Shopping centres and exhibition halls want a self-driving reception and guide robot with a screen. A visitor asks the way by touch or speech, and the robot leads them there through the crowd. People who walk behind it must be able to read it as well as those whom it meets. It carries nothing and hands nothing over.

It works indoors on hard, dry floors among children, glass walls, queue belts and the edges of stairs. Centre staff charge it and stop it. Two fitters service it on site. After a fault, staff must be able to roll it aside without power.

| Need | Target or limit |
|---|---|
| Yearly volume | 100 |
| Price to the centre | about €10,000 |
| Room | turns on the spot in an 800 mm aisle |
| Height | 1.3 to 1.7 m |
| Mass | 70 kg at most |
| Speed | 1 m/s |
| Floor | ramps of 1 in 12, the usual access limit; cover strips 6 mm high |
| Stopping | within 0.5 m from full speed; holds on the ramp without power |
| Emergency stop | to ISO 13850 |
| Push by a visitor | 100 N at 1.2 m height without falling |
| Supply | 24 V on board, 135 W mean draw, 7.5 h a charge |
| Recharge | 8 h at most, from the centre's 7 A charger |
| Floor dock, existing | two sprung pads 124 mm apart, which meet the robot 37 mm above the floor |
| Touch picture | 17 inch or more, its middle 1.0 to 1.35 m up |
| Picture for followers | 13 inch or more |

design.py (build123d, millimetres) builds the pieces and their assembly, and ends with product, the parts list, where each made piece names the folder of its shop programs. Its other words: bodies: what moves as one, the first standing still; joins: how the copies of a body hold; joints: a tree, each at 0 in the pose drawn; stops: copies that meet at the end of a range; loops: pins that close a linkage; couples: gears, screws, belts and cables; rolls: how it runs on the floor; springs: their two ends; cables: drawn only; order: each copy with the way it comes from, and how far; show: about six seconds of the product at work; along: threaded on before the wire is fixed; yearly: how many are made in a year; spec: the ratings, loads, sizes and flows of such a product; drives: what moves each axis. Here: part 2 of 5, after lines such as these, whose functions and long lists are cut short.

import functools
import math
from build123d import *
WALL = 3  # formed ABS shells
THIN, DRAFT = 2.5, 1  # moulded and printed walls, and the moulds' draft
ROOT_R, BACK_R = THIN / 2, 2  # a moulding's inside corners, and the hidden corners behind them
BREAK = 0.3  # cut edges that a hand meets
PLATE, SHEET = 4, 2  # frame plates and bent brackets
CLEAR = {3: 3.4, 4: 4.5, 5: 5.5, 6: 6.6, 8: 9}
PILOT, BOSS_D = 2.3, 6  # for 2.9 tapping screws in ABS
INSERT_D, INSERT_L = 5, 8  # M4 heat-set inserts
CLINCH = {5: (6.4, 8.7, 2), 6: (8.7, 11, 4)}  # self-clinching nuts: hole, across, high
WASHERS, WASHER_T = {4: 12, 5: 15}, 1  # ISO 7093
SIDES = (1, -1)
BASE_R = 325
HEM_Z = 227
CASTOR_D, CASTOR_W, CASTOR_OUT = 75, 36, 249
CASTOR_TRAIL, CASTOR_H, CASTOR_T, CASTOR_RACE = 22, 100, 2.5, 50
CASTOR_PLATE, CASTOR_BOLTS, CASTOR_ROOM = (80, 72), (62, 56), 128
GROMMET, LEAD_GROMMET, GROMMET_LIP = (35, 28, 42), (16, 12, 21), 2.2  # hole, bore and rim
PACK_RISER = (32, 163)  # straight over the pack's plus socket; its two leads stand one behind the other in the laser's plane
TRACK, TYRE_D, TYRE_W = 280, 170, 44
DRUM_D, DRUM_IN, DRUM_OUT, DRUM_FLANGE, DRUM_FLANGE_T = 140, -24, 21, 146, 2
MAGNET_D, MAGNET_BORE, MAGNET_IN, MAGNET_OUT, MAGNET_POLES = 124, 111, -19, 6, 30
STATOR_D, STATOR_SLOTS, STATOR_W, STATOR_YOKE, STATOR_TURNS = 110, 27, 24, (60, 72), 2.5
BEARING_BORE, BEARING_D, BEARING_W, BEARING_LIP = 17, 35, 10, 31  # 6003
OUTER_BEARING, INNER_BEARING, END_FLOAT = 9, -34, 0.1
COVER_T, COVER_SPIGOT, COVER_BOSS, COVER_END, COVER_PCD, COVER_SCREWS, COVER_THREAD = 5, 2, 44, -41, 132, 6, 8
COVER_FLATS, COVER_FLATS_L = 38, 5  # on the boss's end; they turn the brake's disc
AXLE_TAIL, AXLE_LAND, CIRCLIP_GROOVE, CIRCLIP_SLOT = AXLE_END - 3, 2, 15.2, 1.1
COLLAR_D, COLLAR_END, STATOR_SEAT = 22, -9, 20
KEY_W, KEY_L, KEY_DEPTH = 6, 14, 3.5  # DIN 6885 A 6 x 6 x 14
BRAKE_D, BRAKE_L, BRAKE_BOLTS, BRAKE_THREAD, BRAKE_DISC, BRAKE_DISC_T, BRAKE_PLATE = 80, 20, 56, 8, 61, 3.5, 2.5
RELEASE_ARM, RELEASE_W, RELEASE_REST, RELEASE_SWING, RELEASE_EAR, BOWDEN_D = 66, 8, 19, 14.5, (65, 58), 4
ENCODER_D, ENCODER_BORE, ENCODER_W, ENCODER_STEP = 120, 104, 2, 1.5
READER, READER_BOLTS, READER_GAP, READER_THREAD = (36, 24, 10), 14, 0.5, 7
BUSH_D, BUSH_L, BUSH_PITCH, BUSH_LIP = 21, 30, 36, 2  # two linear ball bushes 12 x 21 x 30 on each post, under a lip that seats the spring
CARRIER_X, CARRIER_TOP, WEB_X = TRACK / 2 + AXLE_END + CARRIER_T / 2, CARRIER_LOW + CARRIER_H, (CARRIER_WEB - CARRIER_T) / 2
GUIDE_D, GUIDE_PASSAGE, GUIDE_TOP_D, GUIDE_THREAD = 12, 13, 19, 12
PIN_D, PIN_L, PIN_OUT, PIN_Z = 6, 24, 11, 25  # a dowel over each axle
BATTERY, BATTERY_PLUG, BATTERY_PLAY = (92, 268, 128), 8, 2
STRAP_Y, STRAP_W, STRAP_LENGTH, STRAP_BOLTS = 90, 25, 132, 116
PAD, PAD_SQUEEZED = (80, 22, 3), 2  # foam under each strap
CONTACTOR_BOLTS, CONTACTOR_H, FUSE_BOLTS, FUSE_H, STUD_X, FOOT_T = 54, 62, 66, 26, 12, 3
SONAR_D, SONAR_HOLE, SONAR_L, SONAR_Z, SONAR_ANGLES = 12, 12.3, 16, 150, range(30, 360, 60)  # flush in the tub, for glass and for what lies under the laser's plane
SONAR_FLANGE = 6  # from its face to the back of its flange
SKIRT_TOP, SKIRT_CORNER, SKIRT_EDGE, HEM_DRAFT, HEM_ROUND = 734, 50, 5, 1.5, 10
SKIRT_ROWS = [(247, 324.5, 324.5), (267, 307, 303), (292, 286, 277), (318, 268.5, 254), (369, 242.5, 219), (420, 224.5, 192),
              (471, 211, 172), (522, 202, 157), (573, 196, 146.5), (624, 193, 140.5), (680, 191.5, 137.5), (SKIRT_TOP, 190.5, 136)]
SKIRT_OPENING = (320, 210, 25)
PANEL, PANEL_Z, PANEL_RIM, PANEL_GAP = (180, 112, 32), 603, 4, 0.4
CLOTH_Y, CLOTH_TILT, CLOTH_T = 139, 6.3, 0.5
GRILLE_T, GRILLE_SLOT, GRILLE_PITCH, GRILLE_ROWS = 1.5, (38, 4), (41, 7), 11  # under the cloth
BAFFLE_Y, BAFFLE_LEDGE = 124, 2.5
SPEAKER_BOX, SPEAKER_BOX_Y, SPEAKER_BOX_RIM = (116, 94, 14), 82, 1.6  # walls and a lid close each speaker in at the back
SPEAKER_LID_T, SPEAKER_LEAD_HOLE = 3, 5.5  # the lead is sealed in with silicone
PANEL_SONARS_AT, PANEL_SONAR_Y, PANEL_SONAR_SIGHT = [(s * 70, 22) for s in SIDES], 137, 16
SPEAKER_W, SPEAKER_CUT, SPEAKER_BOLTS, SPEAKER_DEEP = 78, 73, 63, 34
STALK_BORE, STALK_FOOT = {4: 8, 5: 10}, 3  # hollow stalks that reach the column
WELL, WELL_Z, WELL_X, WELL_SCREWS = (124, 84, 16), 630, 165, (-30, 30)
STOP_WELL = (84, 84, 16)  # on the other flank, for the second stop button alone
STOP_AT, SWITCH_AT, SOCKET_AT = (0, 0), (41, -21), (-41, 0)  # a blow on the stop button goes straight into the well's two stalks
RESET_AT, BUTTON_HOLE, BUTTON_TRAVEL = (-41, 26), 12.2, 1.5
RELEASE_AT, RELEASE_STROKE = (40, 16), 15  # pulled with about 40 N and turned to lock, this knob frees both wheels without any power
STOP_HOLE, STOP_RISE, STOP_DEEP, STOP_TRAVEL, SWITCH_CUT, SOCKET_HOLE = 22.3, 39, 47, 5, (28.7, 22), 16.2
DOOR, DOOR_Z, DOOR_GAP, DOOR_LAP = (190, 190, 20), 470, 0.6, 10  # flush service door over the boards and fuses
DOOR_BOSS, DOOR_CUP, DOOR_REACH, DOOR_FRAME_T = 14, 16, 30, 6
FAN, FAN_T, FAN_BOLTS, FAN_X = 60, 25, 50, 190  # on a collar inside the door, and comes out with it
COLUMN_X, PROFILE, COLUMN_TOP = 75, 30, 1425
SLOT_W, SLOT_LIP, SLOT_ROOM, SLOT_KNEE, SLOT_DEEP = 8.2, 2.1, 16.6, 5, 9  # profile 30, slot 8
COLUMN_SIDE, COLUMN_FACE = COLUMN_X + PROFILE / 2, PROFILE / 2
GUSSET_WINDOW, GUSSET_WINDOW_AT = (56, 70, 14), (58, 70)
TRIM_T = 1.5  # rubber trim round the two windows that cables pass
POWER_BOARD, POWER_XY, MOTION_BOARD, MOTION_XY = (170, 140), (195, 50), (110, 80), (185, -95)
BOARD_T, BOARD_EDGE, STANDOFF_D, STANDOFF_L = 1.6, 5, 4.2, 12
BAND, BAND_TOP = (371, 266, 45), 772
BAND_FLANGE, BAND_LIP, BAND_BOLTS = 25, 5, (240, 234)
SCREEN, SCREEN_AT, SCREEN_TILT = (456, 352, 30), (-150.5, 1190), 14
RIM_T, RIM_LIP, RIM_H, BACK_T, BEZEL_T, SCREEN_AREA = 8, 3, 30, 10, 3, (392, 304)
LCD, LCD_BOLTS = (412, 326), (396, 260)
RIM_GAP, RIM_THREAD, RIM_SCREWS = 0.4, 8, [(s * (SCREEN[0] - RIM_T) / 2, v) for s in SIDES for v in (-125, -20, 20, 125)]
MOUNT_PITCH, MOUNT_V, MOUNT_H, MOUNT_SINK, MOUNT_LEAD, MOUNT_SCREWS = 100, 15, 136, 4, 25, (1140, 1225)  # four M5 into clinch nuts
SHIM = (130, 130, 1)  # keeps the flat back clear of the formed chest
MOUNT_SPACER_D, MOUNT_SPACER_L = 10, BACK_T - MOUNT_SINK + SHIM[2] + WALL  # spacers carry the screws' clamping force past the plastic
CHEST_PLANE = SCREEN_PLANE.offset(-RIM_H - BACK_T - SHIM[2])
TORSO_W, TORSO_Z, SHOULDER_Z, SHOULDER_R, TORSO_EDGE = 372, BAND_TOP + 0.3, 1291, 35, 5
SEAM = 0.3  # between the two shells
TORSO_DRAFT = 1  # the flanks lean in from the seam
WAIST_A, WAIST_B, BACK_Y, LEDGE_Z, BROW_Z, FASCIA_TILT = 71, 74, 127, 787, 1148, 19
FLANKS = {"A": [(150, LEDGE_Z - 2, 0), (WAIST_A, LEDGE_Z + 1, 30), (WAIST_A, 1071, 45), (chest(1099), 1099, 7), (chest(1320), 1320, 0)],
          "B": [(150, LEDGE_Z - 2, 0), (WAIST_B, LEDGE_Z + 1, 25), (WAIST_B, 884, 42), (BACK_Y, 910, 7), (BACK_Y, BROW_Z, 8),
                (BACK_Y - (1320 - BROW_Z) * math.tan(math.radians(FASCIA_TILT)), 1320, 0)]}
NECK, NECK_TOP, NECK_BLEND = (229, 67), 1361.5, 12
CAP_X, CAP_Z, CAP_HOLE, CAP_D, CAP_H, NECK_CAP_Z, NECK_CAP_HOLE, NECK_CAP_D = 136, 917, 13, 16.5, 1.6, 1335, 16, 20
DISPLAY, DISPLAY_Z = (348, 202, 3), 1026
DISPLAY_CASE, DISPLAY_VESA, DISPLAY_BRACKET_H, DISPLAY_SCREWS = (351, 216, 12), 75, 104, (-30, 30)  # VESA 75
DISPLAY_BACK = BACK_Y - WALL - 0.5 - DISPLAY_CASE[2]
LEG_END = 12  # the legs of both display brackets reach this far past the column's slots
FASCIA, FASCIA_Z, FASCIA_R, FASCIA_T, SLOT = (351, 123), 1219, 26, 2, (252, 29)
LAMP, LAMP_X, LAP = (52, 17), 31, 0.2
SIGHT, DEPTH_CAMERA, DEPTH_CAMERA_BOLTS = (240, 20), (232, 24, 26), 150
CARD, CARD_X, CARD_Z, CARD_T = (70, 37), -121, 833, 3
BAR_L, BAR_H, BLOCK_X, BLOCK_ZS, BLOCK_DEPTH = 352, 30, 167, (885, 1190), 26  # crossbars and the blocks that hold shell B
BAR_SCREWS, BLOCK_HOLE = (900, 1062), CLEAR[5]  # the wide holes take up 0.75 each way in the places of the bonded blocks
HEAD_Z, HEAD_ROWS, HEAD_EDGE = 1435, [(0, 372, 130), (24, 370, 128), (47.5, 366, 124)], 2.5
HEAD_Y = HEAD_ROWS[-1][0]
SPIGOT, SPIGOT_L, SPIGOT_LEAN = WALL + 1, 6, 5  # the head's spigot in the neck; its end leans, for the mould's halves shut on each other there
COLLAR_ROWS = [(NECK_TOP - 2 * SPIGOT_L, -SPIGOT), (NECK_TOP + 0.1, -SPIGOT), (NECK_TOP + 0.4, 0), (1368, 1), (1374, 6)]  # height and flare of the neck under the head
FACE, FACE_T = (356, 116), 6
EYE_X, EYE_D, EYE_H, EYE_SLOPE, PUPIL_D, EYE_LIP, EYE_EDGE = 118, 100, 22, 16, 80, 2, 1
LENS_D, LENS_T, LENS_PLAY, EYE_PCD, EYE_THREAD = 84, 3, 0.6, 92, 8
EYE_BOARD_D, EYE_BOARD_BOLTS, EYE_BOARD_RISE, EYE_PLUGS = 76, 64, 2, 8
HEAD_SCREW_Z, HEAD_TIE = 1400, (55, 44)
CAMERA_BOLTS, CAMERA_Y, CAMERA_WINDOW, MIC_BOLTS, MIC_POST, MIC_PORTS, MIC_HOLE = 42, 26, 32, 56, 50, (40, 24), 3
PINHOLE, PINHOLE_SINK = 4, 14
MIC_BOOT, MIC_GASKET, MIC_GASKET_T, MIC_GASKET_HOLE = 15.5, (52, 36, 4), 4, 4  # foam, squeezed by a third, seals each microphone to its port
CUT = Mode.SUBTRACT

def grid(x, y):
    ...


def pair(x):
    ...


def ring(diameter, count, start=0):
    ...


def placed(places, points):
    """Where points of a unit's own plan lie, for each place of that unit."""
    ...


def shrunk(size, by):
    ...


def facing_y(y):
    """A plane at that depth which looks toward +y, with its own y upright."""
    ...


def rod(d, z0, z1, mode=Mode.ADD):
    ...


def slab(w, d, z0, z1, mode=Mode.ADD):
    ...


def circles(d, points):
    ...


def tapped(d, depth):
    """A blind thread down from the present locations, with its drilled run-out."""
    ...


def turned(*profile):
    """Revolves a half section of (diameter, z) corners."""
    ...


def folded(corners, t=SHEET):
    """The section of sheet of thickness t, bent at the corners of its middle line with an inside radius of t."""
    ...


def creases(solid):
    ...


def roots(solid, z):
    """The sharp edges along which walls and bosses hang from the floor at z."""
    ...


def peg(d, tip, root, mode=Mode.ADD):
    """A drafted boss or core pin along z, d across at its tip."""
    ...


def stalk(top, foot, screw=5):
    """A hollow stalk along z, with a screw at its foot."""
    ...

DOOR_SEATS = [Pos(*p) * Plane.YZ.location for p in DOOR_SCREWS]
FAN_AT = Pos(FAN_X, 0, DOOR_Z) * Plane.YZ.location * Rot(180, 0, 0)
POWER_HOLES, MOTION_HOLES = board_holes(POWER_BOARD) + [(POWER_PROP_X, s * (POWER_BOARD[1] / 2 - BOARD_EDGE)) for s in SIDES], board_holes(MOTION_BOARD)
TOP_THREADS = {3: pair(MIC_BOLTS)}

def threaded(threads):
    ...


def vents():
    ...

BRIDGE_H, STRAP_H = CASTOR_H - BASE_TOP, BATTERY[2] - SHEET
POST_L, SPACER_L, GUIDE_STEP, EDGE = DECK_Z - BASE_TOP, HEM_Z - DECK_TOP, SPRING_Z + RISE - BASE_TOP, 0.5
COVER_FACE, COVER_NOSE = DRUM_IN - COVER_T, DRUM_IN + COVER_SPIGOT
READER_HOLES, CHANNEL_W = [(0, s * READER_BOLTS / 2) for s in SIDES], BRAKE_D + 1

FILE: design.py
def make_upper_crossbar():
    with BuildPart() as bar:
        with BuildSketch():
            RectangleRounded(BAR_L, BAR_H, 5)
            circles(CLEAR[5], pair(2 * COLUMN_X))
            circles(BLOCK_HOLE, pair(2 * BLOCK_X))
        extrude(amount=PLATE)
    return bar.part


def make_top_plate():
    with BuildPart() as plate:
        with BuildSketch():
            RectangleRounded(2 * COLUMN_SIDE, PROFILE, 3)
            circles(CLEAR[8], pair(2 * COLUMN_X))
            with Locations((0, 0)):
                SlotOverall(36, 16, mode=CUT)
            threaded(TOP_THREADS)
        extrude(amount=PLATE)
    return plate.part


def channel(legs):
    """A channel that straddles the column, its web's outside on z = 0 and its legs down."""
    x = COLUMN_SIDE + SHEET / 2
    return [(-x, -legs), (-x, -SHEET / 2), (x, -SHEET / 2), (x, -legs)]


DISPLAY_LINE, MOUNT_LINE, DISPLAY_LEAD = channel(DISPLAY_BACK + LEG_END), channel(150), 44


def make_display_bracket():
    with BuildPart() as bracket:
        extrude(folded(DISPLAY_LINE), DISPLAY_BRACKET_H / 2, both=True)
        Hole(DISPLAY_LEAD / 2)
        with Locations(*grid(DISPLAY_VESA, DISPLAY_VESA)):
            Hole(CLEAR[4] / 2)
        with Locations(*[Plane.YZ.location * Pos(v, -DISPLAY_BACK) for v in DISPLAY_SCREWS]):
            Hole(CLEAR[5] / 2)
    return bracket.part


MOUNT = CHEST_PLANE.offset(-WALL).location * Pos(0, MOUNT_V)


def on_mount(y, z):
    """A point of the robot's middle plane, as it lies on a leg of the screen bracket."""
    return tuple((MOUNT.inverse() * Pos(0, y, z)).position)[1:]


def screen_leg():
    root = -8 * SHEET
    with BuildSketch() as leg:
        Polygon((MOUNT_H / 2, 0), (-MOUNT_H / 2, 0), (-MOUNT_H / 2, root), on_mount(LEG_END, MOUNT_SCREWS[0] - LEG_END), on_mount(LEG_END, MOUNT_SCREWS[1] + LEG_END), (MOUNT_H / 2, root), align=None)
        fillet(leg.vertices().sort_by(Axis.Y)[:2], 5)
        circles(CLEAR[5], [on_mount(0, z) for z in MOUNT_SCREWS])
    return leg.sketch


def make_screen_bracket():
    with BuildPart() as bracket:
        extrude(folded(MOUNT_LINE), MOUNT_H, both=True)
        extrude(Plane.YZ * screen_leg(), 2 * COLUMN_SIDE, both=True, mode=Mode.INTERSECT)
        Hole(MOUNT_LEAD / 2 + 3)
        with Locations(*grid(MOUNT_PITCH, MOUNT_PITCH)):
            Hole(CLINCH[5][0] / 2)
    return bracket.part


# ======== Skirt, its panels and the band
def skirt_ring(z, half_w, half_d):
    """Points round the skirt, part way from the waist's rounded oblong to the hem's circle."""
    hem, (_, top_w, top_d) = SKIRT_ROWS[0][1], SKIRT_ROWS[-1]
    blend, x0, y0 = (half_d - top_d) / (hem - top_d), top_w - SKIRT_CORNER, top_d - SKIRT_CORNER
    oblong = ([(top_w, y0 * f) for f in (0, 0.45, 0.75, 0.9)] + [(x0 + x, y0 + y) for x, y in ring(2 * SKIRT_CORNER, 20)[:6]]
              + [(x0 * f, top_d) for f in (0.93, 0.8, 0.55, 0.28, 0)])
    quarter = []
    for x, y in oblong:
        grow = 1 - blend + blend * hem / math.hypot(x, y)
        quarter.append((x * grow * half_w / (top_w + blend * (hem - top_w)), y * grow))
    half = quarter + [(-x, y) for x, y in quarter[-2::-1]]
    return [Vector(x, y, z) for x, y in half + [(x, -y) for x, y in half[-2:0:-1]]]


@functools.cache
def skirt_body(wall=0, past=0):
    rings, steps = [skirt_ring(*row) for row in SKIRT_ROWS], [0]
    for p, q in zip(rings[5], rings[5][1:] + rings[5][:1]):
        steps.append(steps[-1] + (q - p).length)

    def section(points):
        return Wire([Edge.make_spline(points, periodic=True, parameters=steps)])

    def hem(z):
        r = BASE_R - wall - (z - HEM_Z) * math.tan(math.radians(HEM_DRAFT))
        return section([Vector(p.X, p.Y).normalized() * r + Vector(0, 0, z) for p in rings[0]])

    sections = [hem(SKIRT_ROWS[0][0] - 0.43 * wall)]
    for lower, points, upper in zip(rings, rings[1:], rings[2:] + [None]):
        normals = [(points[(i + 1) % len(points)] - points[i - 1]).cross((upper or points)[i] - lower[i]).normalized() for i in range(len(points))]
        sections.append(section([p - (n if upper else Vector(n.X, n.Y, 1)) * wall for p, n in zip(points, normals)]))
    with BuildPart() as body:
        add(Solid.make_loft(sections))
        if 0 <= wall < SKIRT_EDGE:
            fillet(body.edges().sort_by(Axis.Z)[-1], SKIRT_EDGE - wall)
        add(Solid.make_loft([hem(HEM_Z - past), sections[0]]))
        fillet([e for e in body.edges() if abs(e.center().Z - sections[0].center().Z) < 0.5], HEM_ROUND - wall)
    return body.part


def make_skirt():
    with BuildPart() as skirt:
        add(skirt_body())
        add(skirt_body(WALL, 5), mode=CUT)
        with BuildSketch(Plane.XY.offset(SKIRT_TOP + 1)):
            RectangleRounded(*SKIRT_OPENING)
            with Locations(*grid(*BAND_BOLTS)):
                Circle(CLEAR[5] / 2)
        extrude(amount=-2 * WALL, mode=CUT)
        with BuildSketch(Plane.XZ):
            with Locations((0, PANEL_Z)):
                RectangleRounded(*shrunk(PANEL, -PANEL_GAP))
        extrude(amount=BASE_R, both=True, mode=CUT)
        with BuildSketch(Plane.YZ):  # for the service well and the service door
            with Locations((0, DOOR_Z)):
                RectangleRounded(*DOOR)
            with Locations((0, WELL_Z)):
                RectangleRounded(*shrunk(WELL, -PANEL_GAP))
        extrude(amount=BASE_R, mode=CUT)
        with BuildSketch(Plane.YZ):  # for the stop well on the other flank
            with Locations((0, WELL_Z)):
                RectangleRounded(*shrunk(STOP_WELL, -PANEL_GAP))
        extrude(amount=-BASE_R, mode=CUT)
    return skirt.part


def door_prism(inset):
    with BuildPart() as prism:
        with BuildSketch(Plane.YZ):
            with Locations((0, DOOR_Z)):
                RectangleRounded(*shrunk(DOOR, inset))
        extrude(amount=BASE_R)
    return prism.part


def behind_door(body, *bosses):
    """A solid that is cut away, less a boss at each of the door's screws; bosses: diameter, and depth behind the screw's head."""
    with BuildPart() as waste:
        add(body)
        for d, deep in bosses:
            with Locations(*DOOR_SEATS):
                peg(d, -deep, DOOR_REACH, CUT)
    return waste.part


def make_service_door():
    with BuildPart() as waste:  # all behind the skin but the bosses and the fan's collar
        add(behind_door(skirt_body(WALL, 5), (DOOR_BOSS, WALL)))
        with BuildSketch(Plane(FAN_AT)):
            RectangleRounded(FAN + 2, FAN + 2, 6)
            Circle(FAN / 2 - 1.5, mode=CUT)
        extrude(amount=-2 * DOOR_REACH, mode=CUT)
    with BuildPart() as door:
        add(door_prism(DOOR_GAP))
        add(skirt_body(), mode=Mode.INTERSECT)
        add(waste.part, mode=CUT)
        extrude(Plane(FAN_AT) * vents(), -2 * DOOR_REACH, mode=CUT)
        with Locations(FAN_AT), Locations(*grid(FAN_BOLTS, FAN_BOLTS)):
            rod(INSERT_D, -INSERT_L - 2, 0, CUT)
        with Locations(*DOOR_SEATS):
            peg(DOOR_BOSS - 2 * THIN, 0, DOOR_REACH, CUT)
            rod(CLEAR[5], -WALL, 0, CUT)
    return door.part


def make_door_frame():
    """Bonded behind the opening; the door lies on its ledge"""
    deep = WALL + INSERT_L + 2
    with BuildPart() as frame:
        add(door_prism(-DOOR_LAP))
        add(skirt_body(WALL + 0.1), mode=Mode.INTERSECT)
        for waste in (skirt_body(WALL + DOOR_FRAME_T), door_prism(DOOR_LAP)):
            add(behind_door(waste, (DOOR_CUP + 2 * THIN, 2 * WALL), (INSERT_D + 2 * THIN, deep)), mode=CUT)
        with Locations(*DOOR_SEATS):
            peg(DOOR_CUP, -WALL, DOOR_REACH, CUT)
            rod(INSERT_D, -deep, 0, CUT)
    return frame.part


CLOTH_AT = Pos(0, 0, CLOTH_Y) * Rot(-CLOTH_TILT, 0, 0)
BAFFLES = [Rot(0, 0, a) * Pos(0, 0, PANEL_Z) * facing_y(0).location for a in (0, 180)]
WELL_AT = Pos(0, 0, WELL_Z) * Plane.YZ.location
SPEAKER_LEAD = (0, 30)


def panel_body(inset, tip, root):
    """The panel's outline, set in, and drafted from its root to its tip."""
    with BuildPart() as body:
        for z, more in ((tip, abs(root - tip) * math.tan(math.radians(DRAFT))), (root, 0)):
            with BuildSketch(Plane.XY.offset(z)):
                RectangleRounded(*shrunk(PANEL, inset + more))
        loft()
    return body.part


def make_speaker_baffle():
    """Its front edge is the dark rim of a skirt panel."""
    front, back = CLOTH_Y + 20, CLOTH_Y - 10
    with BuildPart() as rim:
        add(panel_body(0, front, back))
        split(bisect_by=Plane(CLOTH_AT).offset(-THIN))
        add(skirt_body(-0.6).moved(BAFFLES[0].inverse()), mode=Mode.INTERSECT)
        add(split(panel_body(PANEL_RIM - 0.4, back, front), Plane(CLOTH_AT), mode=Mode.PRIVATE), mode=CUT)
    with BuildPart() as walls:
        for size, taper, mode in ((SPEAKER_BOX, -DRAFT, Mode.ADD), (shrunk(SPEAKER_BOX, SPEAKER_BOX_RIM), DRAFT, CUT)):
            with BuildSketch(Plane.XY.offset(SPEAKER_BOX_Y)):
                RectangleRounded(*size)
            extrude(amount=BAFFLE_Y - THIN - SPEAKER_BOX_Y, taper=taper, mode=mode)
    with BuildPart() as room:
        add(panel_body(PANEL_RIM + BAFFLE_LEDGE, BAFFLE_Y, front))
        with Locations(*PANEL_SONARS_AT):
            peg(SONAR_HOLE + 2 * THIN, PANEL_SONAR_Y - SONAR_FLANGE, BAFFLE_Y - 1, CUT)
        fillet(room.edges().group_by(Axis.Z)[0], ROOT_R)
    with BuildPart() as baffle:
        add(panel_body(PANEL_RIM + BAFFLE_LEDGE - THIN, BAFFLE_Y - THIN, front))
        fillet(baffle.edges().group_by(Axis.Z)[0], BACK_R)
        split(bisect_by=Plane(CLOTH_AT).offset(-1), keep=Keep.BOTTOM)
        add(rim.part)
        behind_rim = baffle.faces().filter_by(Plane(CLOTH_AT)).sort_by(Axis(CLOTH_AT))[0]
        fillet(behind_rim.inner_wires()[0].edges(), ROOT_R)
        add(room.part, mode=CUT)
        add(walls.part)
        with Locations(*grid(SPEAKER_BOLTS, SPEAKER_BOLTS)):
            peg(BOSS_D, BAFFLE_Y - 11, BAFFLE_Y - 1)
        fillet(roots(baffle.part, BAFFLE_Y - THIN), ROOT_R)
        with Locations(*grid(SPEAKER_BOLTS, SPEAKER_BOLTS)):
            peg(PILOT, BAFFLE_Y - 10, BAFFLE_Y, CUT)
        rod(SPEAKER_CUT, BAFFLE_Y - THIN, front, CUT)
        with Locations(*PANEL_SONARS_AT):
            peg(SONAR_HOLE, PANEL_SONAR_Y - SONAR_FLANGE, BAFFLE_Y - THIN, CUT)
        with Locations(*pair(2 * COLUMN_X)):
            stalk(BAFFLE_Y + 0.5, COLUMN_FACE)
        fillet(roots(baffle.part, BAFFLE_Y - THIN), ROOT_R / 2)
    return baffle.part


def make_speaker_lid():
    with BuildPart() as lid:
        with BuildSketch():
            RectangleRounded(*SPEAKER_BOX)
            circles(SPEAKER_LEAD_HOLE, [SPEAKER_LEAD])
        extrude(amount=SPEAKER_LID_T)
    return lid.part


def make_speaker_grille():
    """Carries the cloth and keeps fingers off the cone"""
    with BuildPart() as grille:
        with BuildSketch():
            RectangleRounded(*shrunk(PANEL, PANEL_RIM + 0.3))
            with GridLocations(*GRILLE_PITCH, 2, GRILLE_ROWS):
                SlotOverall(*GRILLE_SLOT, mode=CUT)
            circles(PANEL_SONAR_SIGHT, PANEL_SONARS_AT)
        extrude(amount=GRILLE_T)
    return grille.part


def make_grille_cloth():
    with BuildPart() as cloth:
        with BuildSketch():
            RectangleRounded(*shrunk(PANEL, PANEL_RIM + 0.3))
        extrude(amount=CLOTH_T)
    return cloth.part


def make_service_well(size=WELL, service=True):
    with BuildPart() as well:
        with BuildSketch(Plane.XY.offset(WELL_X - THIN)):
            RectangleRounded(*size)
        extrude(amount=80)
        add(skirt_body(-0.6).moved(WELL_AT.inverse()), mode=Mode.INTERSECT)
        with BuildSketch(Plane.XY.offset(WELL_X)):
            RectangleRounded(*shrunk(size, THIN))
        extrude(amount=80, mode=CUT)
        with BuildSketch(Plane.XY.offset(WELL_X)):
            with Locations(STOP_AT):
                Circle(STOP_HOLE / 2)
            if service:
                with Locations(RELEASE_AT):
                    Circle(STOP_HOLE / 2)
                with Locations(SOCKET_AT):
                    Circle(SOCKET_HOLE / 2)
                with Locations(RESET_AT):
                    Circle(BUTTON_HOLE / 2)
                with Locations(SWITCH_AT):
                    Rectangle(*SWITCH_CUT)
        extrude(amount=-THIN, mode=CUT)
        with Locations(*[(0, v) for v in WELL_SCREWS]):
            stalk(WELL_X, COLUMN_SIDE)
    return well.part


def make_stop_well():
    return make_service_well(STOP_WELL, False)


def make_band():
    """Its flange clamps the skirt to the waist plate, and its lip locates the torso shells."""
    height, lip = BAND_TOP - SKIRT_TOP, shrunk(BAND, WALL + 2)
    with BuildPart() as band:
        with BuildSketch():
            RectangleRounded(*BAND)
        extrude(amount=height)
        with BuildSketch():  # relieved over the skirt's rounded edge
            RectangleRounded(*shrunk(BAND, -1))
            RectangleRounded(*shrunk(BAND, SKIRT_EDGE), mode=CUT)
        extrude(amount=SEAM, mode=CUT)
        with BuildSketch(Plane.XY.offset(height)):
            RectangleRounded(*lip)
        extrude(amount=BAND_LIP)
        chamfer(band.edges().group_by(Axis.Z)[-1], 1)
        for size, z0, z1 in ((shrunk(BAND, BAND_FLANGE), 0, WALL), (shrunk(BAND, THIN), WALL, height - WALL), (shrunk(lip, THIN), height - WALL, height + BAND_LIP)):
            with BuildSketch(Plane.XY.offset(z0)):
                RectangleRounded(*size)
            extrude(amount=z1 - z0, mode=CUT)
        with Locations(*grid(*BAND_BOLTS)):
            Hole(CLEAR[4] / 2)
    return band.part


# ======== Torso
@functools.cache
def torso_body(side, wall=0, past=0):
    """Half of the torso and neck, from the seam toward +y."""
    flank, lean = FLANKS[side], math.tan(math.radians(TORSO_DRAFT))
    half, top, low, hip = TORSO_W / 2 - wall + past * lean, SHOULDER_Z - wall + past * lean, TORSO_Z - past, 836
    with BuildSketch(Plane.YZ) as outline:
        Polygon((-60, 700), (flank[0][0], 700), *[p[:2] for p in flank], (-60, flank[-1][1]), align=None)
        for y, z, r in flank[1:-1]:
            fillet(outline.vertices().sort_by_distance((y, z))[0], r)
        if wall:
            offset(amount=-wall, kind=Kind.INTERSECTION)
    with BuildPart() as body:
        with BuildSketch(facing_y(-past)):
            with Locations((0, top)):
                RectangleRounded(2 * half, 700, SHOULDER_R - wall + past * lean, align=(Align.CENTER, Align.MAX))
        extrude(amount=flank[0][0], taper=TORSO_DRAFT)
        split(bisect_by=Plane.XY.offset(hip))
        with BuildSketch(Plane.XY.offset(low)) as foot:
            y = BAND[1] / 2 - wall
            Polygon((-half, -past), (half, -past), (half - (y + past) * lean, y), ((y + past) * lean - half, y), align=None)
            fillet(foot.vertices().group_by(Axis.Y)[-1], BAND[2] - wall)
        extrude(amount=hip - low)
        extrude(outline.sketch, TORSO_W, both=True, mode=Mode.INTERSECT)
        fillet([e for e in creases(body.part) if e.center().Y > 1 - past and e.center().Z > low + 1], TORSO_EDGE - wall)
        with BuildSketch(Plane.XY.offset(SHOULDER_Z - 20)):
            SlotOverall(NECK[0] - 2 * wall, NECK[1] - 2 * wall)
            Rectangle(TORSO_W, NECK[1], align=(Align.CENTER, Align.MIN), mode=Mode.INTERSECT)
            if past:
                Rectangle(NECK[0] - 2 * wall, past, align=(Align.CENTER, Align.MAX))
        extrude(amount=NECK_TOP + past - SHOULDER_Z + 20)
        fillet([e for e in creases(body.part) if abs(e.center().Z - SHOULDER_Z + wall) < 2 and e.center().Y > 0.5 - past], NECK_BLEND + wall)
    return body.part


TURN = Rot(0, 0, 180)
CHEST_HOLES = [(TURN * MOUNT * Pos(x, y, WALL), MOUNT_SPACER_D + 1) for x, y in grid(MOUNT_PITCH, MOUNT_PITCH)] + [(TURN * MOUNT * Pos(0, 0, WALL), MOUNT_LEAD)]


def make_torso_shell_a():
    with BuildPart() as shell:
        add(torso_body("A"))
        add(torso_body("A", WALL, 10), mode=CUT)
        split(bisect_by=facing_y(SEAM / 2))
        with Locations(facing_y(WAIST_A)), Locations(*[(s * CAP_X, CAP_Z) for s in SIDES]):
            Hole(CAP_HOLE / 2, 2 * WALL)
        for at, d in CHEST_HOLES:  # the screen's bolts and leads
            with Locations(at):
                Hole(d / 2, 2 * WALL)
    return shell.part


SIGHT_Z = FASCIA_Z - 0.5


def make_torso_shell_b():
    with BuildPart() as shell:
        add(torso_body("B"))
        add(torso_body("B", WALL, 10), mode=CUT)
        split(bisect_by=facing_y(SEAM / 2))
        with BuildSketch(facing_y(COLUMN_FACE)):
            with Locations((0, DISPLAY_Z)):
                RectangleRounded(*DISPLAY)
            with Locations((0, SIGHT_Z)):
                SlotOverall(*SIGHT)
            with Locations((0, NECK_CAP_Z)):
                Circle(NECK_CAP_HOLE / 2)
        extrude(amount=BACK_Y, mode=CUT)
    return shell.part


BLOCK_Y = COLUMN_FACE + PLATE


def make_shell_block():
    """Bonded inside a flank of shell B; its tongue laps the seam and locates shell A"""
    def flank(y):
        return TORSO_W / 2 - WALL - 0.05 - abs(y) * math.tan(math.radians(TORSO_DRAFT)) - BLOCK_X
    tongue, back = BAR_L / 2 + 2 - BLOCK_X, BLOCK_Y + BLOCK_DEPTH
    with BuildPart() as block:
        with BuildSketch():
            Polygon((flank(back), back), (-7, BLOCK_Y + 13), (-7, BLOCK_Y), (tongue, BLOCK_Y), (tongue, -12), (flank(12) - 1.5, -12), (flank(8) - 0.2, -8), (flank(0) - 0.2, 0), (flank(2), 2), align=None)
        extrude(amount=BAR_H / 2, both=True)
        with Locations(Plane.XZ.offset(-BLOCK_Y)):
            rod(INSERT_D, -INSERT_L - 2, 0, CUT)
    return block.part


def cap_boss(length, hole):
    """Bonded behind a cap, with room for its fingers; an M4 screw lies at the bottom."""
    rod(hole + 14, -THIN, 0)
    rod(hole + 7, -12, 0)
    rod(13, -length, 0)
    rod(hole + 2, -9, 0, CUT)
    rod(STALK_BORE[4], STALK_FOOT - length, 0, CUT)
    rod(CLEAR[4], -length, 0, CUT)


CAP_BOSS_L, NECK_BOSS_L = WAIST_A - WALL + COLUMN_FACE, NECK[1] / 2 - WALL


def make_waist_boss():
    with BuildPart() as boss:
        cap_boss(CAP_BOSS_L, CAP_HOLE)
    return boss.part


def make_neck_boss():
    with BuildPart() as boss:
        cap_boss(NECK_BOSS_L, NECK_CAP_HOLE)
    return boss.part


def make_neck_pillar():
    """Bonded in the neck of shell A, opposite the neck boss"""
    with BuildPart() as pillar:
        rod(NECK_CAP_HOLE + 14, -THIN, 0)
        rod(13, -NECK_BOSS_L, 0)
        rod(INSERT_D, -NECK_BOSS_L, INSERT_L + 2 - NECK_BOSS_L, CUT)
    return pillar.part


CRADLE_DEEP = DEPTH_CAMERA[2] + 1


def make_camera_cradle():
    """Bonded behind the fascia's slot"""
    room = (DEPTH_CAMERA[0] + 12, DEPTH_CAMERA[1] + 1, 3)
    with BuildPart() as cradle:
        for size, deep, mode in ((shrunk(room, -10), THIN, Mode.ADD), (shrunk(room, -THIN), CRADLE_DEEP + THIN, Mode.ADD), (room, CRADLE_DEEP, CUT)):
            with BuildSketch():
                RectangleRounded(*size)
            extrude(amount=-deep, mode=mode)
        Hole(9)
        with Locations(*pair(DEPTH_CAMERA_BOLTS)):
            Hole(CLEAR[3] / 2)
    return cradle.part


def make_fascia():
    with BuildPart() as fascia:
        with BuildSketch() as plan:
            Rectangle(*FASCIA)
            fillet(plan.vertices().group_by(Axis.Y)[-1], FASCIA_R)
            fillet(plan.vertices().group_by(Axis.Y)[0], 2)
            SlotOverall(*SLOT, mode=CUT)
        extrude(amount=FASCIA_T)
    return fascia.part


LAMPS = [(s * LAMP_X, (SLOT[1] - LAMP[1]) / 2 - LAP) for s in SIDES]


def make_slot_window():
    with BuildPart() as window:
        with BuildSketch():
            SlotOverall(SLOT[0] - 2 * LAP, SLOT[1] - 2 * LAP)
            with Locations(*LAMPS):
                Rectangle(LAMP[0] + 2 * LAP, LAMP[1] + 2 * LAP, mode=CUT)
        extrude(amount=FASCIA_T)
    return window.part


def make_lamp_diffuser():
    with BuildPart() as diffuser:
        slab(*LAMP, 0, FASCIA_T)
    return diffuser.part


def make_card_pad():
    with BuildPart() as pad:
        with BuildSketch():
            Ellipse(CARD[0] / 2, CARD[1] / 2)
            with Locations(*pair(CARD[0])):
                SlotOverall(22, 6, mode=CUT)
        extrude(amount=CARD_T)
    return pad.part


# ======== Large screen
def make_screen_rim():
    """One rebated bar, bent round; its ends meet on the right-hand side."""
    with BuildPart() as rim:
        with BuildSketch():
            RectangleRounded(*SCREEN)
            RectangleRounded(*shrunk(SCREEN, RIM_T), mode=CUT)
        extrude(amount=-RIM_H)
        fillet(rim.edges().filter_by(Plane.XY), EDGE)
        with BuildSketch():
            RectangleRounded(*shrunk(SCREEN, RIM_LIP))
        extrude(amount=-BEZEL_T, mode=CUT)
        chamfer(rim.faces().sort_by(Axis.Z)[-1].inner_wires()[0].edges(), BREAK)
        with Locations((SCREEN[0] / 2, 0)):
            slab(3 * RIM_T, RIM_GAP, -RIM_H, 0, CUT)
        with Locations(*[Pos(x, y, -RIM_H) * Rot(180, 0, 0) for x, y in RIM_SCREWS]):
            tapped(3, RIM_THREAD)
    return rim.part


MOUNT_HOLES = placed([Pos(0, MOUNT_V)], grid(MOUNT_PITCH, MOUNT_PITCH))
BACK_POCKET, BACK_POCKET_X, BACK_POCKET_DEEP, MOUNT_SINK_D, MOUNT_HOLE = (110, 290, 12), 128, 6, WASHERS[5] + 1, MOUNT_SPACER_D + 0.2

def make_screen_back():
    with BuildPart() as back:
        with BuildSketch():
            RectangleRounded(*SCREEN)
            circles(CLEAR[3], RIM_SCREWS + grid(*LCD_BOLTS))
            circles(MOUNT_LEAD, [(0, MOUNT_V)])
        extrude(amount=-BACK_T)
        with BuildSketch():
            with Locations(*pair(2 * BACK_POCKET_X)):
                RectangleRounded(*BACK_POCKET)
        extrude(amount=-BACK_POCKET_DEEP, mode=CUT)
        with Locations(*MOUNT_HOLES):
            CounterBoreHole(MOUNT_HOLE / 2, MOUNT_SINK_D / 2, MOUNT_SINK)
    return back.part


def make_screen_shim():
    with BuildPart() as shim:
        with BuildSketch():
            RectangleRounded(*SHIM[:2], 10)
            circles(MOUNT_SPACER_D + 1, grid(MOUNT_PITCH, MOUNT_PITCH))
            Circle(MOUNT_LEAD / 2, mode=CUT)
        extrude(amount=SHIM[2])
    return shim.part


def make_screen_bezel():
    with BuildPart() as bezel:
        with BuildSketch():
            RectangleRounded(*shrunk(SCREEN, RIM_LIP + 2 * LAP))
            Rectangle(SCREEN_AREA[0] + 2, SCREEN_AREA[1] + 2, mode=CUT)
        extrude(amount=BEZEL_T)
    return bezel.part


# ======== Head; a half lies with its face up and the seam on z = 0
HEADS = [Rot(0, 0, a) * Pos(0, 0, HEAD_Z) * facing_y(0).location for a in (0, 180)]
EYES, EYE_SCREWS = [Pos(EYE_X, 0), Pos(-EYE_X, 0) * Rot(0, 0, 180)], ring(EYE_PCD, 3, 180)


def head_body(wall=0):
    with BuildPart() as body:
        for z, w, h in HEAD_ROWS:
            with BuildSketch(Plane.XY.offset(min(z, HEAD_Y - wall))):
                SlotOverall(w - 2 * wall, h - 2 * wall)
        loft()
        fillet(body.edges().group_by(Axis.Z)[-1], max(HEAD_EDGE - wall, THIN / 2))
    return body.part


SPIGOT_END = Plane(Pos(0, NECK_TOP - SPIGOT_L - HEAD_Z, NECK[1] / 2 - SPIGOT) * Rot(-90 - SPIGOT_LEAN, 0, 0))


def collar_body(wall=0, past=0):
    """The neck's flare under the head, and its spigot."""
    (end, slim), *rows = COLLAR_ROWS
    rows = [(end, slim - wall), *[(z + wall * (1 if flare <= 0 else 0.4), flare - wall) for z, flare in rows]]
    corners = [(z - HEAD_Z, NECK[1] / 2 + flare) for z, flare in rows + [(rows[-1][0] + 4, rows[-1][1])] * bool(wall)]
    run = (NECK[0] - NECK[1]) / 2
    with BuildSketch(Plane.YZ) as half:
        Polygon((corners[0][0], 0), *corners, (corners[-1][0], 0), align=None)
        for corner, radius in zip(corners[1:], (BACK_R, ROOT_R, ROOT_R + wall) if wall else (ROOT_R, 0, ROOT_R)):
            if radius:
                fillet(half.vertices().sort_by_distance(corner)[0], radius)
    with BuildPart() as body:
        extrude(half.sketch, run, both=True)
        for s in SIDES:
            revolve(Pos(s * run, 0) * half.sketch, Axis((s * run, 0, 0), (0, s, 0)), 90)
        split(bisect_by=SPIGOT_END.offset(-past))
    return body.part


def head_and_collar(wall=0, past=0):
    """The two, blended where they meet."""
    with BuildPart() as body:
        add(head_body(wall))
        add(collar_body(wall, past))
        fillet([e for e in creases(body.part) if e.center().Z > 1 and e.center().Y > COLLAR_ROWS[-2][0] - HEAD_Z], ROOT_R + wall)
    return body.part


HEAD_STALKS, HEAD_NUT = [(s * COLUMN_X, HEAD_SCREW_Z - HEAD_Z) for s in SIDES], (-HEAD_TIE[0], HEAD_TIE[1])
MIC_HOLES = [(x, y) for x, y in grid(*MIC_PORTS) if y > 0]


def make_head_shell(drilled=True):
    """Both halves are alike: each has a screw boss and a nut boss that meet the other's."""
    inside = HEAD_Y - THIN
    with BuildPart() as shell:
        add(head_and_collar())
        add(head_and_collar(THIN, 1), mode=CUT)
        with Locations(*HEAD_STALKS):
            stalk(HEAD_Y, COLUMN_FACE)
        with Locations(HEAD_TIE):
            stalk(HEAD_Y, 0, 4)
        with Locations(HEAD_NUT):
            peg(INSERT_D + 2 * THIN, 0, inside + 1)
            peg(INSERT_D + 0.5, INSERT_L, HEAD_Y, CUT)
            rod(INSERT_D, 0, INSERT_L, CUT)
        with Locations(*EYES):
            rod(24, inside, HEAD_Y, CUT)
            with Locations(*EYE_SCREWS):
                rod(8, inside - 1, HEAD_Y, CUT)
            with Locations(*pair(EYE_BOARD_BOLTS)):
                peg(BOSS_D, inside - 5, inside + 1)
                peg(BOSS_D, HEAD_Y + EYE_BOARD_RISE, HEAD_Y - 1)
                peg(PILOT, inside - 4, HEAD_Y + EYE_BOARD_RISE, CUT)
        rod(CAMERA_WINDOW, inside, HEAD_Y, CUT)
        with Locations(*pair(CAMERA_BOLTS)):
            peg(BOSS_D, CAMERA_Y, inside + 1)
        fillet(roots(shell.part, inside), ROOT_R)
        with Locations(*pair(CAMERA_BOLTS)):
            peg(PILOT - 0.2, inside, CAMERA_Y, CUT)
        if drilled:  # microphone ports
            with BuildSketch(Plane.XZ), Locations(*MIC_HOLES):
                Circle(MIC_HOLE / 2)
            extrude(amount=-HEAD_ROWS[0][2], mode=CUT)
    return shell.part


def make_face_plate():
    with BuildPart() as face:
        with BuildSketch():
            SlotOverall(*FACE)
            circles(EYE_BOARD_D + 2, pair(2 * EYE_X))
            circles(CLEAR[3], placed(EYES, EYE_SCREWS))
        extrude(amount=FACE_T)
        with Locations(Rot(180, 0, 0)):  # the tip of the camera's pinhole lens lies flush here
            CounterSinkHole(PINHOLE / 2, PINHOLE_SINK / 2, FACE_T, 90)
    return face.part


LENS_SEAT = EYE_H - EYE_LIP


def make_eye_bezel():
    """A ring whose side toward the nose spreads out to its foot."""
    with BuildPart() as bezel:
        for x, z in ((-EYE_SLOPE, 0), (0, EYE_H)):
            with BuildSketch(Plane.XY.offset(z)):
                with Locations((x, 0)):
                    Circle(EYE_D / 2)
        loft()
        with BuildSketch(Plane.XZ):
            Polygon((-EYE_SLOPE, 0), (0, 0), (0, EYE_H), align=None)
        extrude(amount=EYE_D / 2, both=True)
        rod(EYE_D, 0, EYE_H)
        rod(LENS_D + 2 * LAP, 0, LENS_SEAT, CUT)
        with Locations((0, 0, EYE_H)):
            CounterSinkHole(PUPIL_D / 2, PUPIL_D / 2 + EYE_EDGE, counter_sink_angle=90)
        with BuildSketch(Plane.XZ), Locations((EYE_D / 2 - EYE_EDGE, EYE_H)):  # the outer edge is broken too, and runs out on the slope
            Polygon((0, 0), (EYE_SLOPE, -EYE_SLOPE), (EYE_SLOPE, 0), align=None)
        revolve(axis=Axis.Z, mode=CUT)
        with Locations(*[Pos(x, y) * Rot(180, 0, 0) for x, y in EYE_SCREWS]):
            tapped(3, EYE_THREAD)
    return bezel.part


def make_eye_lens():
    with BuildPart() as lens:
        rod(LENS_D, 0, LENS_T)
    return lens.part


def make_lens_ring():
    """A white reflector, bonded behind the lens"""
    with BuildPart() as reflector:
        rod(LENS_D - LAP, 0, LENS_SEAT - LENS_T - LENS_PLAY)
        Hole(PUPIL_D / 2 - 0.5)
    return reflector.part


def make_microphone_gasket():
    with BuildPart() as gasket:
        with BuildSketch():
            RectangleRounded(*MIC_GASKET)
            circles(MIC_GASKET_HOLE, grid(*MIC_PORTS))
        extrude(amount=MIC_GASKET_T)
    return gasket.part


# ======== Circuit boards
def make_eye_board():
    with BuildPart() as board:
        with BuildSketch():
            Circle(EYE_BOARD_D / 2)
            circles(3.2, pair(EYE_BOARD_BOLTS))
        extrude(amount=BOARD_T)
    return board.part


def bare_board(size, holes):
    with BuildPart() as board:
        with BuildSketch():
            Rectangle(*size)
            circles(3.2, holes)
        extrude(amount=BOARD_T)
    return board.part


def make_power_board():
    return bare_board(POWER_BOARD, POWER_HOLES)


def make_motion_board():
    return bare_board(MOTION_BOARD, MOTION_HOLES)


# ======== Standard parts
SCREW_HEADS = {"ISO4762": {3: (5.5, 3, 2.5), 4: (7, 4, 3), 5: (8.5, 5, 4), 8: (13, 8, 6)},  # across, high, key
               "ISO7380": {3: (5.7, 1.65, 2), 4: (7.6, 2.2, 2.5), 5: (9.5, 2.75, 3), 6: (10.5, 3.3, 4), 8: (14, 4.4, 5)},
               "ISO4026": {8: (8, 0, 4)}, "TAPPING": {2.9: (5.5, 2.4, 2)}}


def hexagon(across, z0, z1, mode=Mode.ADD):
    with BuildSketch(Plane.XY.offset(z0)) as flats:
        RegularPolygon(across / 2, 6, major_radius=False)
    extrude(flats.sketch, z1 - z0, mode=mode)


@functools.cache
def make_screw(name):
    kind, size = name.split()
    d, length = map(float, size.lstrip("M").split("x"))
    across, high, key = SCREW_HEADS[kind][d]
    head = {"ISO4762": [(d, 0), (across, 0), (across, 0.9 * high), (0.9 * across, high)], "ISO4026": [(d, 0)]}.get(
        kind, [(d, 0), (across, 0), (across, 0.2 * high), (0.83 * across, 0.65 * high), (0.5 * across, high)])
    with BuildPart() as screw:
        turned((0, -length), (0.8 * d, -length), (d, 0.1 * d - length), *head, (0, high))
        hexagon(key, high - 0.6 * key, high, CUT)
    return screw.part


def make_nut(nylon=False):
    with BuildPart() as nut:
        hexagon(10, 0, 5.2)
        if nylon:
            rod(9, 5.2, 7)
        Hole(6 / 2)
    return nut.part


def make_spring_washer():
    """Drawn pressed flat."""
    with BuildPart() as washer:
        add(sleeve(11.8, 6.8, 0, 1.6))
        with Locations(Location((5.9, 0, 0.8), (30, 0, 0))):
            Box(5.9, 0.4, 6.4, mode=CUT)
    return washer.part


LUG_T, LUG_REACH, LUG_BARREL, LUG_SLEEVE = 0.8, 11, 4, (4.9, 10.5)
LUG_MOUTH = Plane.YZ.offset(LUG_REACH).location * Pos(0, LUG_BARREL / 2)


def make_lug():
    with BuildPart() as lug:
        with BuildSketch():
            Circle(12 / 2)
            Rectangle(LUG_REACH - 0.2, 0.85 * LUG_BARREL, align=(Align.MIN, Align.CENTER))
            Circle(6.4 / 2, mode=CUT)
        extrude(amount=LUG_T)
        add(sleeve(LUG_BARREL, LUG_BARREL - 2 * LUG_T, -0.8, 4).moved(LUG_MOUTH))
    return lug.part


def make_lug_sleeve():
    with BuildPart() as cover:
        add(sleeve(LUG_SLEEVE[0], LUG_BARREL + 0.06, 0, LUG_SLEEVE[1]).moved(LUG_MOUTH))
    return cover.part


def make_circlip():
    """Drawn sprung into its groove."""
    inner, back, lug, wide, gap, eye = CIRCLIP_GROOVE / 2, 2.2, 3.7, 3.4, 3.3, 1.7
    across = (gap + wide) / 2
    with BuildPart() as clip:
        with BuildSketch() as flat:
            with Locations((0, 0.2 * back)):
                Circle(inner + 0.8 * back)
            with Locations((-across, -0.6 * inner), (across, -0.6 * inner)):
                Rectangle(wide, inner + lug, align=(Align.CENTER, Align.MAX))
            Circle(inner + lug, mode=Mode.INTERSECT)
            Circle(inner, mode=CUT)
            Rectangle(gap, inner + 2 * lug, align=(Align.CENTER, Align.MAX), mode=CUT)
            fillet(flat.vertices(), 0.15 * back)
            circles(eye, [(s * across, -math.sqrt((inner + lug - eye) ** 2 - across ** 2)) for s in SIDES])
        extrude(amount=1)
    return clip.part


def make_dowel():
    with BuildPart() as pin:
        rod(PIN_D, 0, PIN_L)
        chamfer(pin.edges().filter_by(GeomType.CIRCLE), 0.6)
    return pin.part


def make_slot_nut():
    """Its sprung ball, drawn pushed in, bears on the slot's floor: the nut stays at the height that a gauge bar sets it to."""
    with BuildPart() as nut:
        with BuildSketch(Plane.YZ.offset(-6.5)):
            Polygon((-3.9, 1.6), (-3.9, 0), (-8, 0), (-8, -2.4), (-4.6, -5.8), (4.6, -5.8), (8, -2.4), (8, 0), (3.9, 0), (3.9, 1.6), align=None)
        extrude(amount=20)
        with Locations((8, 0, SLOT_LIP - SLOT_DEEP + 2)):
            Sphere(2)
        Hole(5 / 2)
    return nut.part


def make_clinch_nut(d):
    hole, across, high = CLINCH[d]
    with BuildPart() as nut:
        turned((d, -0.9), (hole, -0.9), (hole, 0), (across, 0), (across, high), (d, high))
    return nut.part


CABLE_TIE_BUNDLE = 14  # diameter of the bundle that it is drawn round
CABLE_TIE_W = 4.8  # strap width
CABLE_TIE_T = 1.3  # strap thickness
CABLE_TIE_HEAD_L = 8  # head length, along the strap
CABLE_TIE_HEAD_W = 10.6  # width over all, across the head or its screw eye
CABLE_TIE_HEAD_H = 5.6  # head height, outward from the bundle
CABLE_TIE_HOLE = 5.3  # screw hole in the eye, 0 without one
CABLE_TIE_EYE_T = 1.9  # thickness of the eye, 0 without one
TIE_LOOP = (CABLE_TIE_HOLE + CABLE_TIE_HEAD_H + CABLE_TIE_BUNDLE / 2, (CABLE_TIE_BUNDLE + CABLE_TIE_T + CABLE_TIE_HEAD_L) / 2)  # the bundle's middle, from the screw


def make_cable_tie():
    r = CABLE_TIE_BUNDLE / 2
    with BuildPart() as tie:
        with Locations((-r - CABLE_TIE_T / 2, 0, -r - CABLE_TIE_HEAD_H / 2)):
            Box(CABLE_TIE_HEAD_L, CABLE_TIE_HEAD_W, CABLE_TIE_HEAD_H)
            fillet(tie.edges().filter_by(Axis.Z), CABLE_TIE_HEAD_L / 5)
            fillet(tie.faces().sort_by(Axis.Z)[0].edges(), CABLE_TIE_T / 3)
            Box(CABLE_TIE_T * 2, CABLE_TIE_W + 0.6, CABLE_TIE_HEAD_H, mode=Mode.SUBTRACT)  # the slot for the tail
            Box(CABLE_TIE_T, CABLE_TIE_W, CABLE_TIE_HEAD_H)  # the tail, cut flush
        with BuildSketch(Plane.XZ):  # the strap leaves the head sideways and comes back down into it
            Circle(r + CABLE_TIE_T)
            with Locations((-(r + CABLE_TIE_T) / 2, -(r + CABLE_TIE_T) / 2)):
                Rectangle(r + CABLE_TIE_T, r + CABLE_TIE_T)
            Circle(r, mode=Mode.SUBTRACT)
            with Locations((-r / 2, -r / 2)):
                Rectangle(r, r, mode=Mode.SUBTRACT)
        extrude(amount=CABLE_TIE_W / 2, both=True)
        if CABLE_TIE_HOLE:  # the screw eye below the head, its back flush with the head's side, so that the tail runs along the wall
            with BuildSketch(Plane((-r - CABLE_TIE_T / 2 - CABLE_TIE_HEAD_L / 2, 0, -r - CABLE_TIE_HEAD_H - CABLE_TIE_HOLE), (0, 1, 0), (1, 0, 0))):
                Circle(CABLE_TIE_HOLE)
                with Locations((0, CABLE_TIE_HOLE / 2 + 0.5)):
                    Rectangle(1.4 * CABLE_TIE_HOLE, CABLE_TIE_HOLE + 1)
                Circle(CABLE_TIE_HOLE / 2, mode=Mode.SUBTRACT)
            extrude(amount=CABLE_TIE_EYE_T)
    return tie.part


def sleeve(d, bore, z0, z1):
    with BuildPart() as tube:
        turned((bore, z0), (d, z0), (d, z1), (bore, z1))
    return tube.part


def make_washer(d):
    return sleeve(WASHERS[d], d + 0.3, 0, WASHER_T)


def make_screen_spacer():
    with BuildPart() as spacer:
        rod(MOUNT_SPACER_D, 0, MOUNT_SPACER_L)
        chamfer(spacer.edges().filter_by(GeomType.CIRCLE), 0.2)
        Hole(5.3 / 2)
        chamfer(spacer.edges().filter_by(GeomType.CIRCLE).sort_by(SortBy.RADIUS)[:2], 0.15)
    return spacer.part


def make_mic_post():
    with BuildPart() as post:
        rod(6.5, 0, MIC_POST)
        chamfer(post.edges().filter_by(GeomType.CIRCLE), 0.44)
        with BuildSketch():
            RegularPolygon(5.5 / 2, 6, major_radius=False, rotation=30)
        extrude(amount=MIC_POST, mode=Mode.INTERSECT)
        rod(3, MIC_POST - 6, MIC_POST, CUT)
        turned((0, 0), (2.35, 0), (2.35, -0.75), (3, -0.75), (3, -5.7), (2.4, -6), (0, -6))
    return post.part


def make_bearing_outer():
    with BuildPart() as outer:
        turned((23.2, 0.5), (30, 0.5), (30, 0), (BEARING_D - 0.6, 0), (BEARING_D, 0.3), (BEARING_D, BEARING_W - 0.3), (BEARING_D - 0.6, BEARING_W),
               (30, BEARING_W), (30, BEARING_W - 0.5), (23.2, BEARING_W - 0.5))
    return outer.part


def make_key():
    with BuildPart() as key:
        with BuildSketch():
            SlotOverall(KEY_L, KEY_W)
        extrude(amount=KEY_W)
        chamfer(key.edges().filter_by(Plane.XY), 0.3)
    return key.part


def make_guide_bush():
    """Its outside is at the low end of its tolerance, and is bonded in with retaining compound."""
    with BuildPart() as bush:
        rod(BUSH_D - 0.02, -BUSH_L, 0)
        chamfer(bush.edges().filter_by(GeomType.CIRCLE), EDGE)
        Hole(GUIDE_D / 2)
    return bush.part


def make_grommet(hole, bore, rim):
    with BuildPart() as grommet:
        turned((bore, GROMMET_LIP), (rim - 2, GROMMET_LIP), (rim, 0), (hole, 0), (hole, -PLATE), (hole + 2, -PLATE), (hole - 1, -PLATE - GROMMET_LIP), (bore, -PLATE - GROMMET_LIP))
    return grommet.part


def make_window_trim():
    """A channel strip, laid round the window's edge."""
    with BuildPart() as trim:
        for inset, z0, z1, mode in ((-2 * TRIM_T, -TRIM_T, SHEET + TRIM_T, Mode.ADD), (-2 * TRIM_T, 0, SHEET, CUT), (0, 0, SHEET, Mode.ADD), (TRIM_T, -TRIM_T, SHEET + TRIM_T, CUT)):
            with BuildSketch(Plane.XY.offset(z0)):
                RectangleRounded(*shrunk(GUSSET_WINDOW, inset))
            extrude(amount=z1 - z0, mode=mode)
    return trim.part


def make_cap(hole, head, deep, finger, fingers):
    ball, shank, barb = (head ** 2 / 4 + 1) / 2, hole - 0.1, 1.02 * hole + 0.4
    with BuildPart() as cap:
        rod(head, 0, CAP_H)
        with Locations((0, 0, CAP_H - ball)):
            Sphere(ball, mode=Mode.INTERSECT)
        turned((shank, 0), (shank, -0.4), (barb, -3.8), (shank - 1, -deep), (shank - 2 * finger, -deep), (shank - 2 * finger, 0))
        with PolarLocations(hole / 2, fingers):
            slab(hole / 2, 0.8 + 0.06 * hole, -deep, -0.8, CUT)
    return cap.part


# ======== Bought units of the running gear
CASTOR_AXLE = Pos(CASTOR_TRAIL, 0, CASTOR_D / 2 - CASTOR_H) * Rot(90, 0, 0)
FORK_TOP, FORK_W = -CASTOR_T - 9, CASTOR_W + 2


def make_castor_plate():
    with BuildPart() as plate:
        with BuildSketch():
            RectangleRounded(*CASTOR_PLATE, 6)
            circles(CLEAR[6], grid(*CASTOR_BOLTS))
        extrude(amount=-CASTOR_T)
        low = FORK_TOP - CASTOR_T - 0.1
        turned((0, -CASTOR_T), (38, -CASTOR_T), (CASTOR_RACE - 4, -6.9), (10, -6.9), (10, low), (15, low), (11, low - 2.4), (0, low - 2.4))  # upper race and king pin
    return plate.part


def make_castor_fork():
    with BuildPart() as fork:
        with BuildSketch(Plane.XZ) as side:
            axle = CASTOR_D / 2 - CASTOR_H
            Polygon((-CASTOR_RACE / 2, FORK_TOP), (-CASTOR_RACE / 2, FORK_TOP - 9), (CASTOR_TRAIL - 7, axle - 6), (CASTOR_TRAIL + 7, axle - 6), (CASTOR_RACE / 2, FORK_TOP), align=None)
            fillet(side.vertices().group_by(Axis.Y)[0], 5)
        extrude(amount=FORK_W / 2 + CASTOR_T, both=True)
        slab(2 * CASTOR_D, FORK_W, -CASTOR_H, FORK_TOP - CASTOR_T, CUT)
        turned((0, FORK_TOP), (CASTOR_RACE, FORK_TOP), (CASTOR_RACE - 4, -7), (0, -7))  # lower race
        Hole(5.1)
        with Locations(CASTOR_AXLE):
            Cylinder(4, FORK_W + 2 * CASTOR_T + 2)
    return fork.part


def make_castor_wheel():
    with BuildPart() as wheel:
        Cylinder(CASTOR_D / 2, CASTOR_W)
        fillet(wheel.edges().filter_by(GeomType.CIRCLE), 4)
        with Locations((0, 0, CASTOR_W / 2), (0, 0, -CASTOR_W / 2)):
            Cylinder(CASTOR_D / 2 - 7, 4, mode=CUT)
        Cylinder(9, FORK_W - 0.4)
        Hole(4.1)
    return wheel.part


def make_tyre():
    with BuildPart() as tyre:
        Cylinder(TYRE_D / 2, TYRE_W)
        fillet(tyre.edges().filter_by(GeomType.CIRCLE), 9)
        with BuildSketch(Plane.XZ):
            with Locations((TYRE_D / 2, 6), (TYRE_D / 2, -6)):
                Rectangle(4, 2)
        revolve(axis=Axis.Z, mode=CUT)
        Hole(DRUM_D / 2 + 0.03)
    return tyre.part


STACK_IN = (MAGNET_IN + MAGNET_OUT - STATOR_W) / 2
TOOTH_W, SHOE = 5, 2.5


def make_stator_core():
    with BuildPart() as core:
        with BuildSketch(Plane.XY.offset(STACK_IN)):
            Circle(STATOR_D / 2)
            Circle(STATOR_D / 2 - SHOE, mode=CUT)
            with PolarLocations(STATOR_D / 2, STATOR_SLOTS, 180 / STATOR_SLOTS):
                Rectangle(4 * SHOE, 2, mode=CUT)
            with PolarLocations(0, STATOR_SLOTS):
                Rectangle(STATOR_D / 2 - 1, TOOTH_W, align=(Align.MIN, Align.CENTER))
            Circle(STATOR_YOKE[1] / 2)
            Circle(STATOR_YOKE[0] / 2, mode=CUT)
        extrude(amount=STATOR_W)
        rod(STATOR_YOKE[0], COLLAR_END, COLLAR_END + 5)
        rod(34, COLLAR_END, OUTER_BEARING - 1)
        Hole(STATOR_SEAT / 2)
        with Locations((0, STATOR_SEAT / 2)):
            slab(KEY_W + 0.02, 2 * (KEY_W - KEY_DEPTH + 0.3), COLLAR_END, OUTER_BEARING, CUT)
    return core.part


def make_stator_winding():
    with BuildPart() as winding:
        turned((STATOR_YOKE[1] + 3, STACK_IN - STATOR_TURNS), (STATOR_D - 8, STACK_IN - STATOR_TURNS), (STATOR_D - 8, STACK_IN + STATOR_W + STATOR_TURNS), (STATOR_YOKE[1] + 3, STACK_IN + STATOR_W + STATOR_TURNS))
        with PolarLocations(STATOR_D / 2 - 10, STATOR_SLOTS):
            slab(24, TOOTH_W, STACK_IN, STACK_IN + STATOR_W, CUT)
    return winding.part


def make_magnet_ring():
    with BuildPart() as magnets:
        with BuildSketch(Plane.XY.offset(MAGNET_IN)):
            Circle(MAGNET_D / 2 - 0.03)
            Circle(MAGNET_BORE / 2, mode=CUT)
            with PolarLocations(MAGNET_BORE / 2, MAGNET_POLES):
                Rectangle(6, 1.2, mode=CUT)
        extrude(amount=MAGNET_OUT - MAGNET_IN)
    return magnets.part


READER_GRIP, READER_FACE = 5, TRACK / 2 + COVER_FACE - ENCODER_W - READER_GAP - CARRIER_X - WEB_X


def make_encoder_reader():
    """Stands on the carrier and reaches over the brake; its lead leaves inboard, away from the wheel."""
    with BuildPart() as reader:
        with Locations((READER_FACE - READER[0] / 2, 0)):
            slab(*READER[:2], 0, READER[2])
        with Locations(*[(x, y, READER[2]) for x, y in READER_HOLES]):
            CounterBoreHole(CLEAR[3] / 2, 3, READER[2] - READER_GRIP)
    return reader.part


DISC_OUT = BRAKE_L - BRAKE_PLATE
DISC_IN = DISC_OUT - BRAKE_DISC_T
RELEASE_Z = DISC_IN + BRAKE_DISC_T / 2


def make_brake_body():
    """Magnet with its springs and armature, and the end plate on three pillars, with an ear for either hand; drawn lifted."""
    x, y = RELEASE_EAR
    with BuildPart() as body:
        rod(BRAKE_D, 0, BRAKE_L)
        rod(BRAKE_D, DISC_IN - 0.1, DISC_OUT + 0.1, CUT)
        with BuildSketch(Plane.XY.offset(DISC_OUT + 0.1)):
            Polygon((BRAKE_D / 2 - 6, 10), (x + 5, y - 5), (x + 5, y + 5), (x - 5, y + 5), (10, BRAKE_D / 2 - 6), align=None)
            mirror(about=Plane.YZ)
        extrude(amount=BRAKE_PLATE - 0.1)
        with Locations((x, y), (-x, y)):
            slab(10, 10, RELEASE_Z - 3.5, BRAKE_L)
        with Locations(Pos(0, y, RELEASE_Z) * Plane.YZ.location):
            Cylinder(BOWDEN_D / 2 + 0.1, 2 * (x + 5), mode=CUT)
        with Locations(*ring(BRAKE_D - 10, 3, 90)):
            rod(6, 0, BRAKE_L)
        rod(COVER_BOSS + 2, DISC_IN - BRAKE_PLATE, BRAKE_L, CUT)
        Hole(BEARING_BORE / 2 + 0.1)
        with Locations(*pair(BRAKE_BOLTS)):
            rod(4, 0, BRAKE_THREAD, CUT)
    return body.part


def make_brake_lever():
    """Its cam ring lies inside the brake"""
    with BuildPart() as lever:
        with BuildSketch(Plane.XY.offset(DISC_IN)):
            Rectangle(RELEASE_W, RELEASE_ARM, align=(Align.CENTER, Align.MIN))
            with Locations((0, RELEASE_ARM)):
                Circle(RELEASE_W / 2)
            Circle(BRAKE_DISC / 2 + 1, mode=CUT)
        extrude(amount=BRAKE_DISC_T)
    return lever.part


def make_brake_disc():
    with BuildPart() as disc:
        with BuildSketch(mode=Mode.PRIVATE) as bore:
            Circle(COVER_BOSS / 2 + 0.1)
            Rectangle(COVER_FLATS + 0.2, BRAKE_DISC, mode=Mode.INTERSECT)
        rod(BRAKE_DISC, DISC_IN, DISC_OUT)
        extrude(bore.sketch, BRAKE_L, mode=CUT)
    return disc.part


# ======== Bought electrics
def case(w, d, z0, z1, r=3):
    with BuildSketch(Plane.XY.offset(z0)) as plan:
        RectangleRounded(w, d, r)
    extrude(plan.sketch, z1 - z0)


def foot(w, d, screw, points, t=FOOT_T):
    case(w, d, 0, t)
    with Locations(*points):
        rod(CLEAR[screw], 0, t, CUT)


# The pack's keyed sockets, all at its +y end: x and height. The boards' minus lead has a socket of its own, "return".
BATTERY_PORTS = {"plus": (PACK_RISER[0], 112), "minus": (-25, 67), "charge": (0, 84), "return": (28, 67), "data": (-28, 104)}


def make_battery():
    w, length, high = BATTERY
    with BuildPart() as pack:
        slab(w, length, 0, high)
        fillet(pack.edges(), 6)
        with Locations((0, STRAP_Y), (0, -STRAP_Y)):
            slab(2 * w, STRAP_W + 1, STRAP_H - PAD_SQUEEZED, high, CUT)
        with Locations(*[(x, length / 2, z) for x, z in BATTERY_PORTS.values()]):
            Box(14, 2 * BATTERY_PLUG, 12)
    return pack.part


DRIVER_PORT_Y = -16
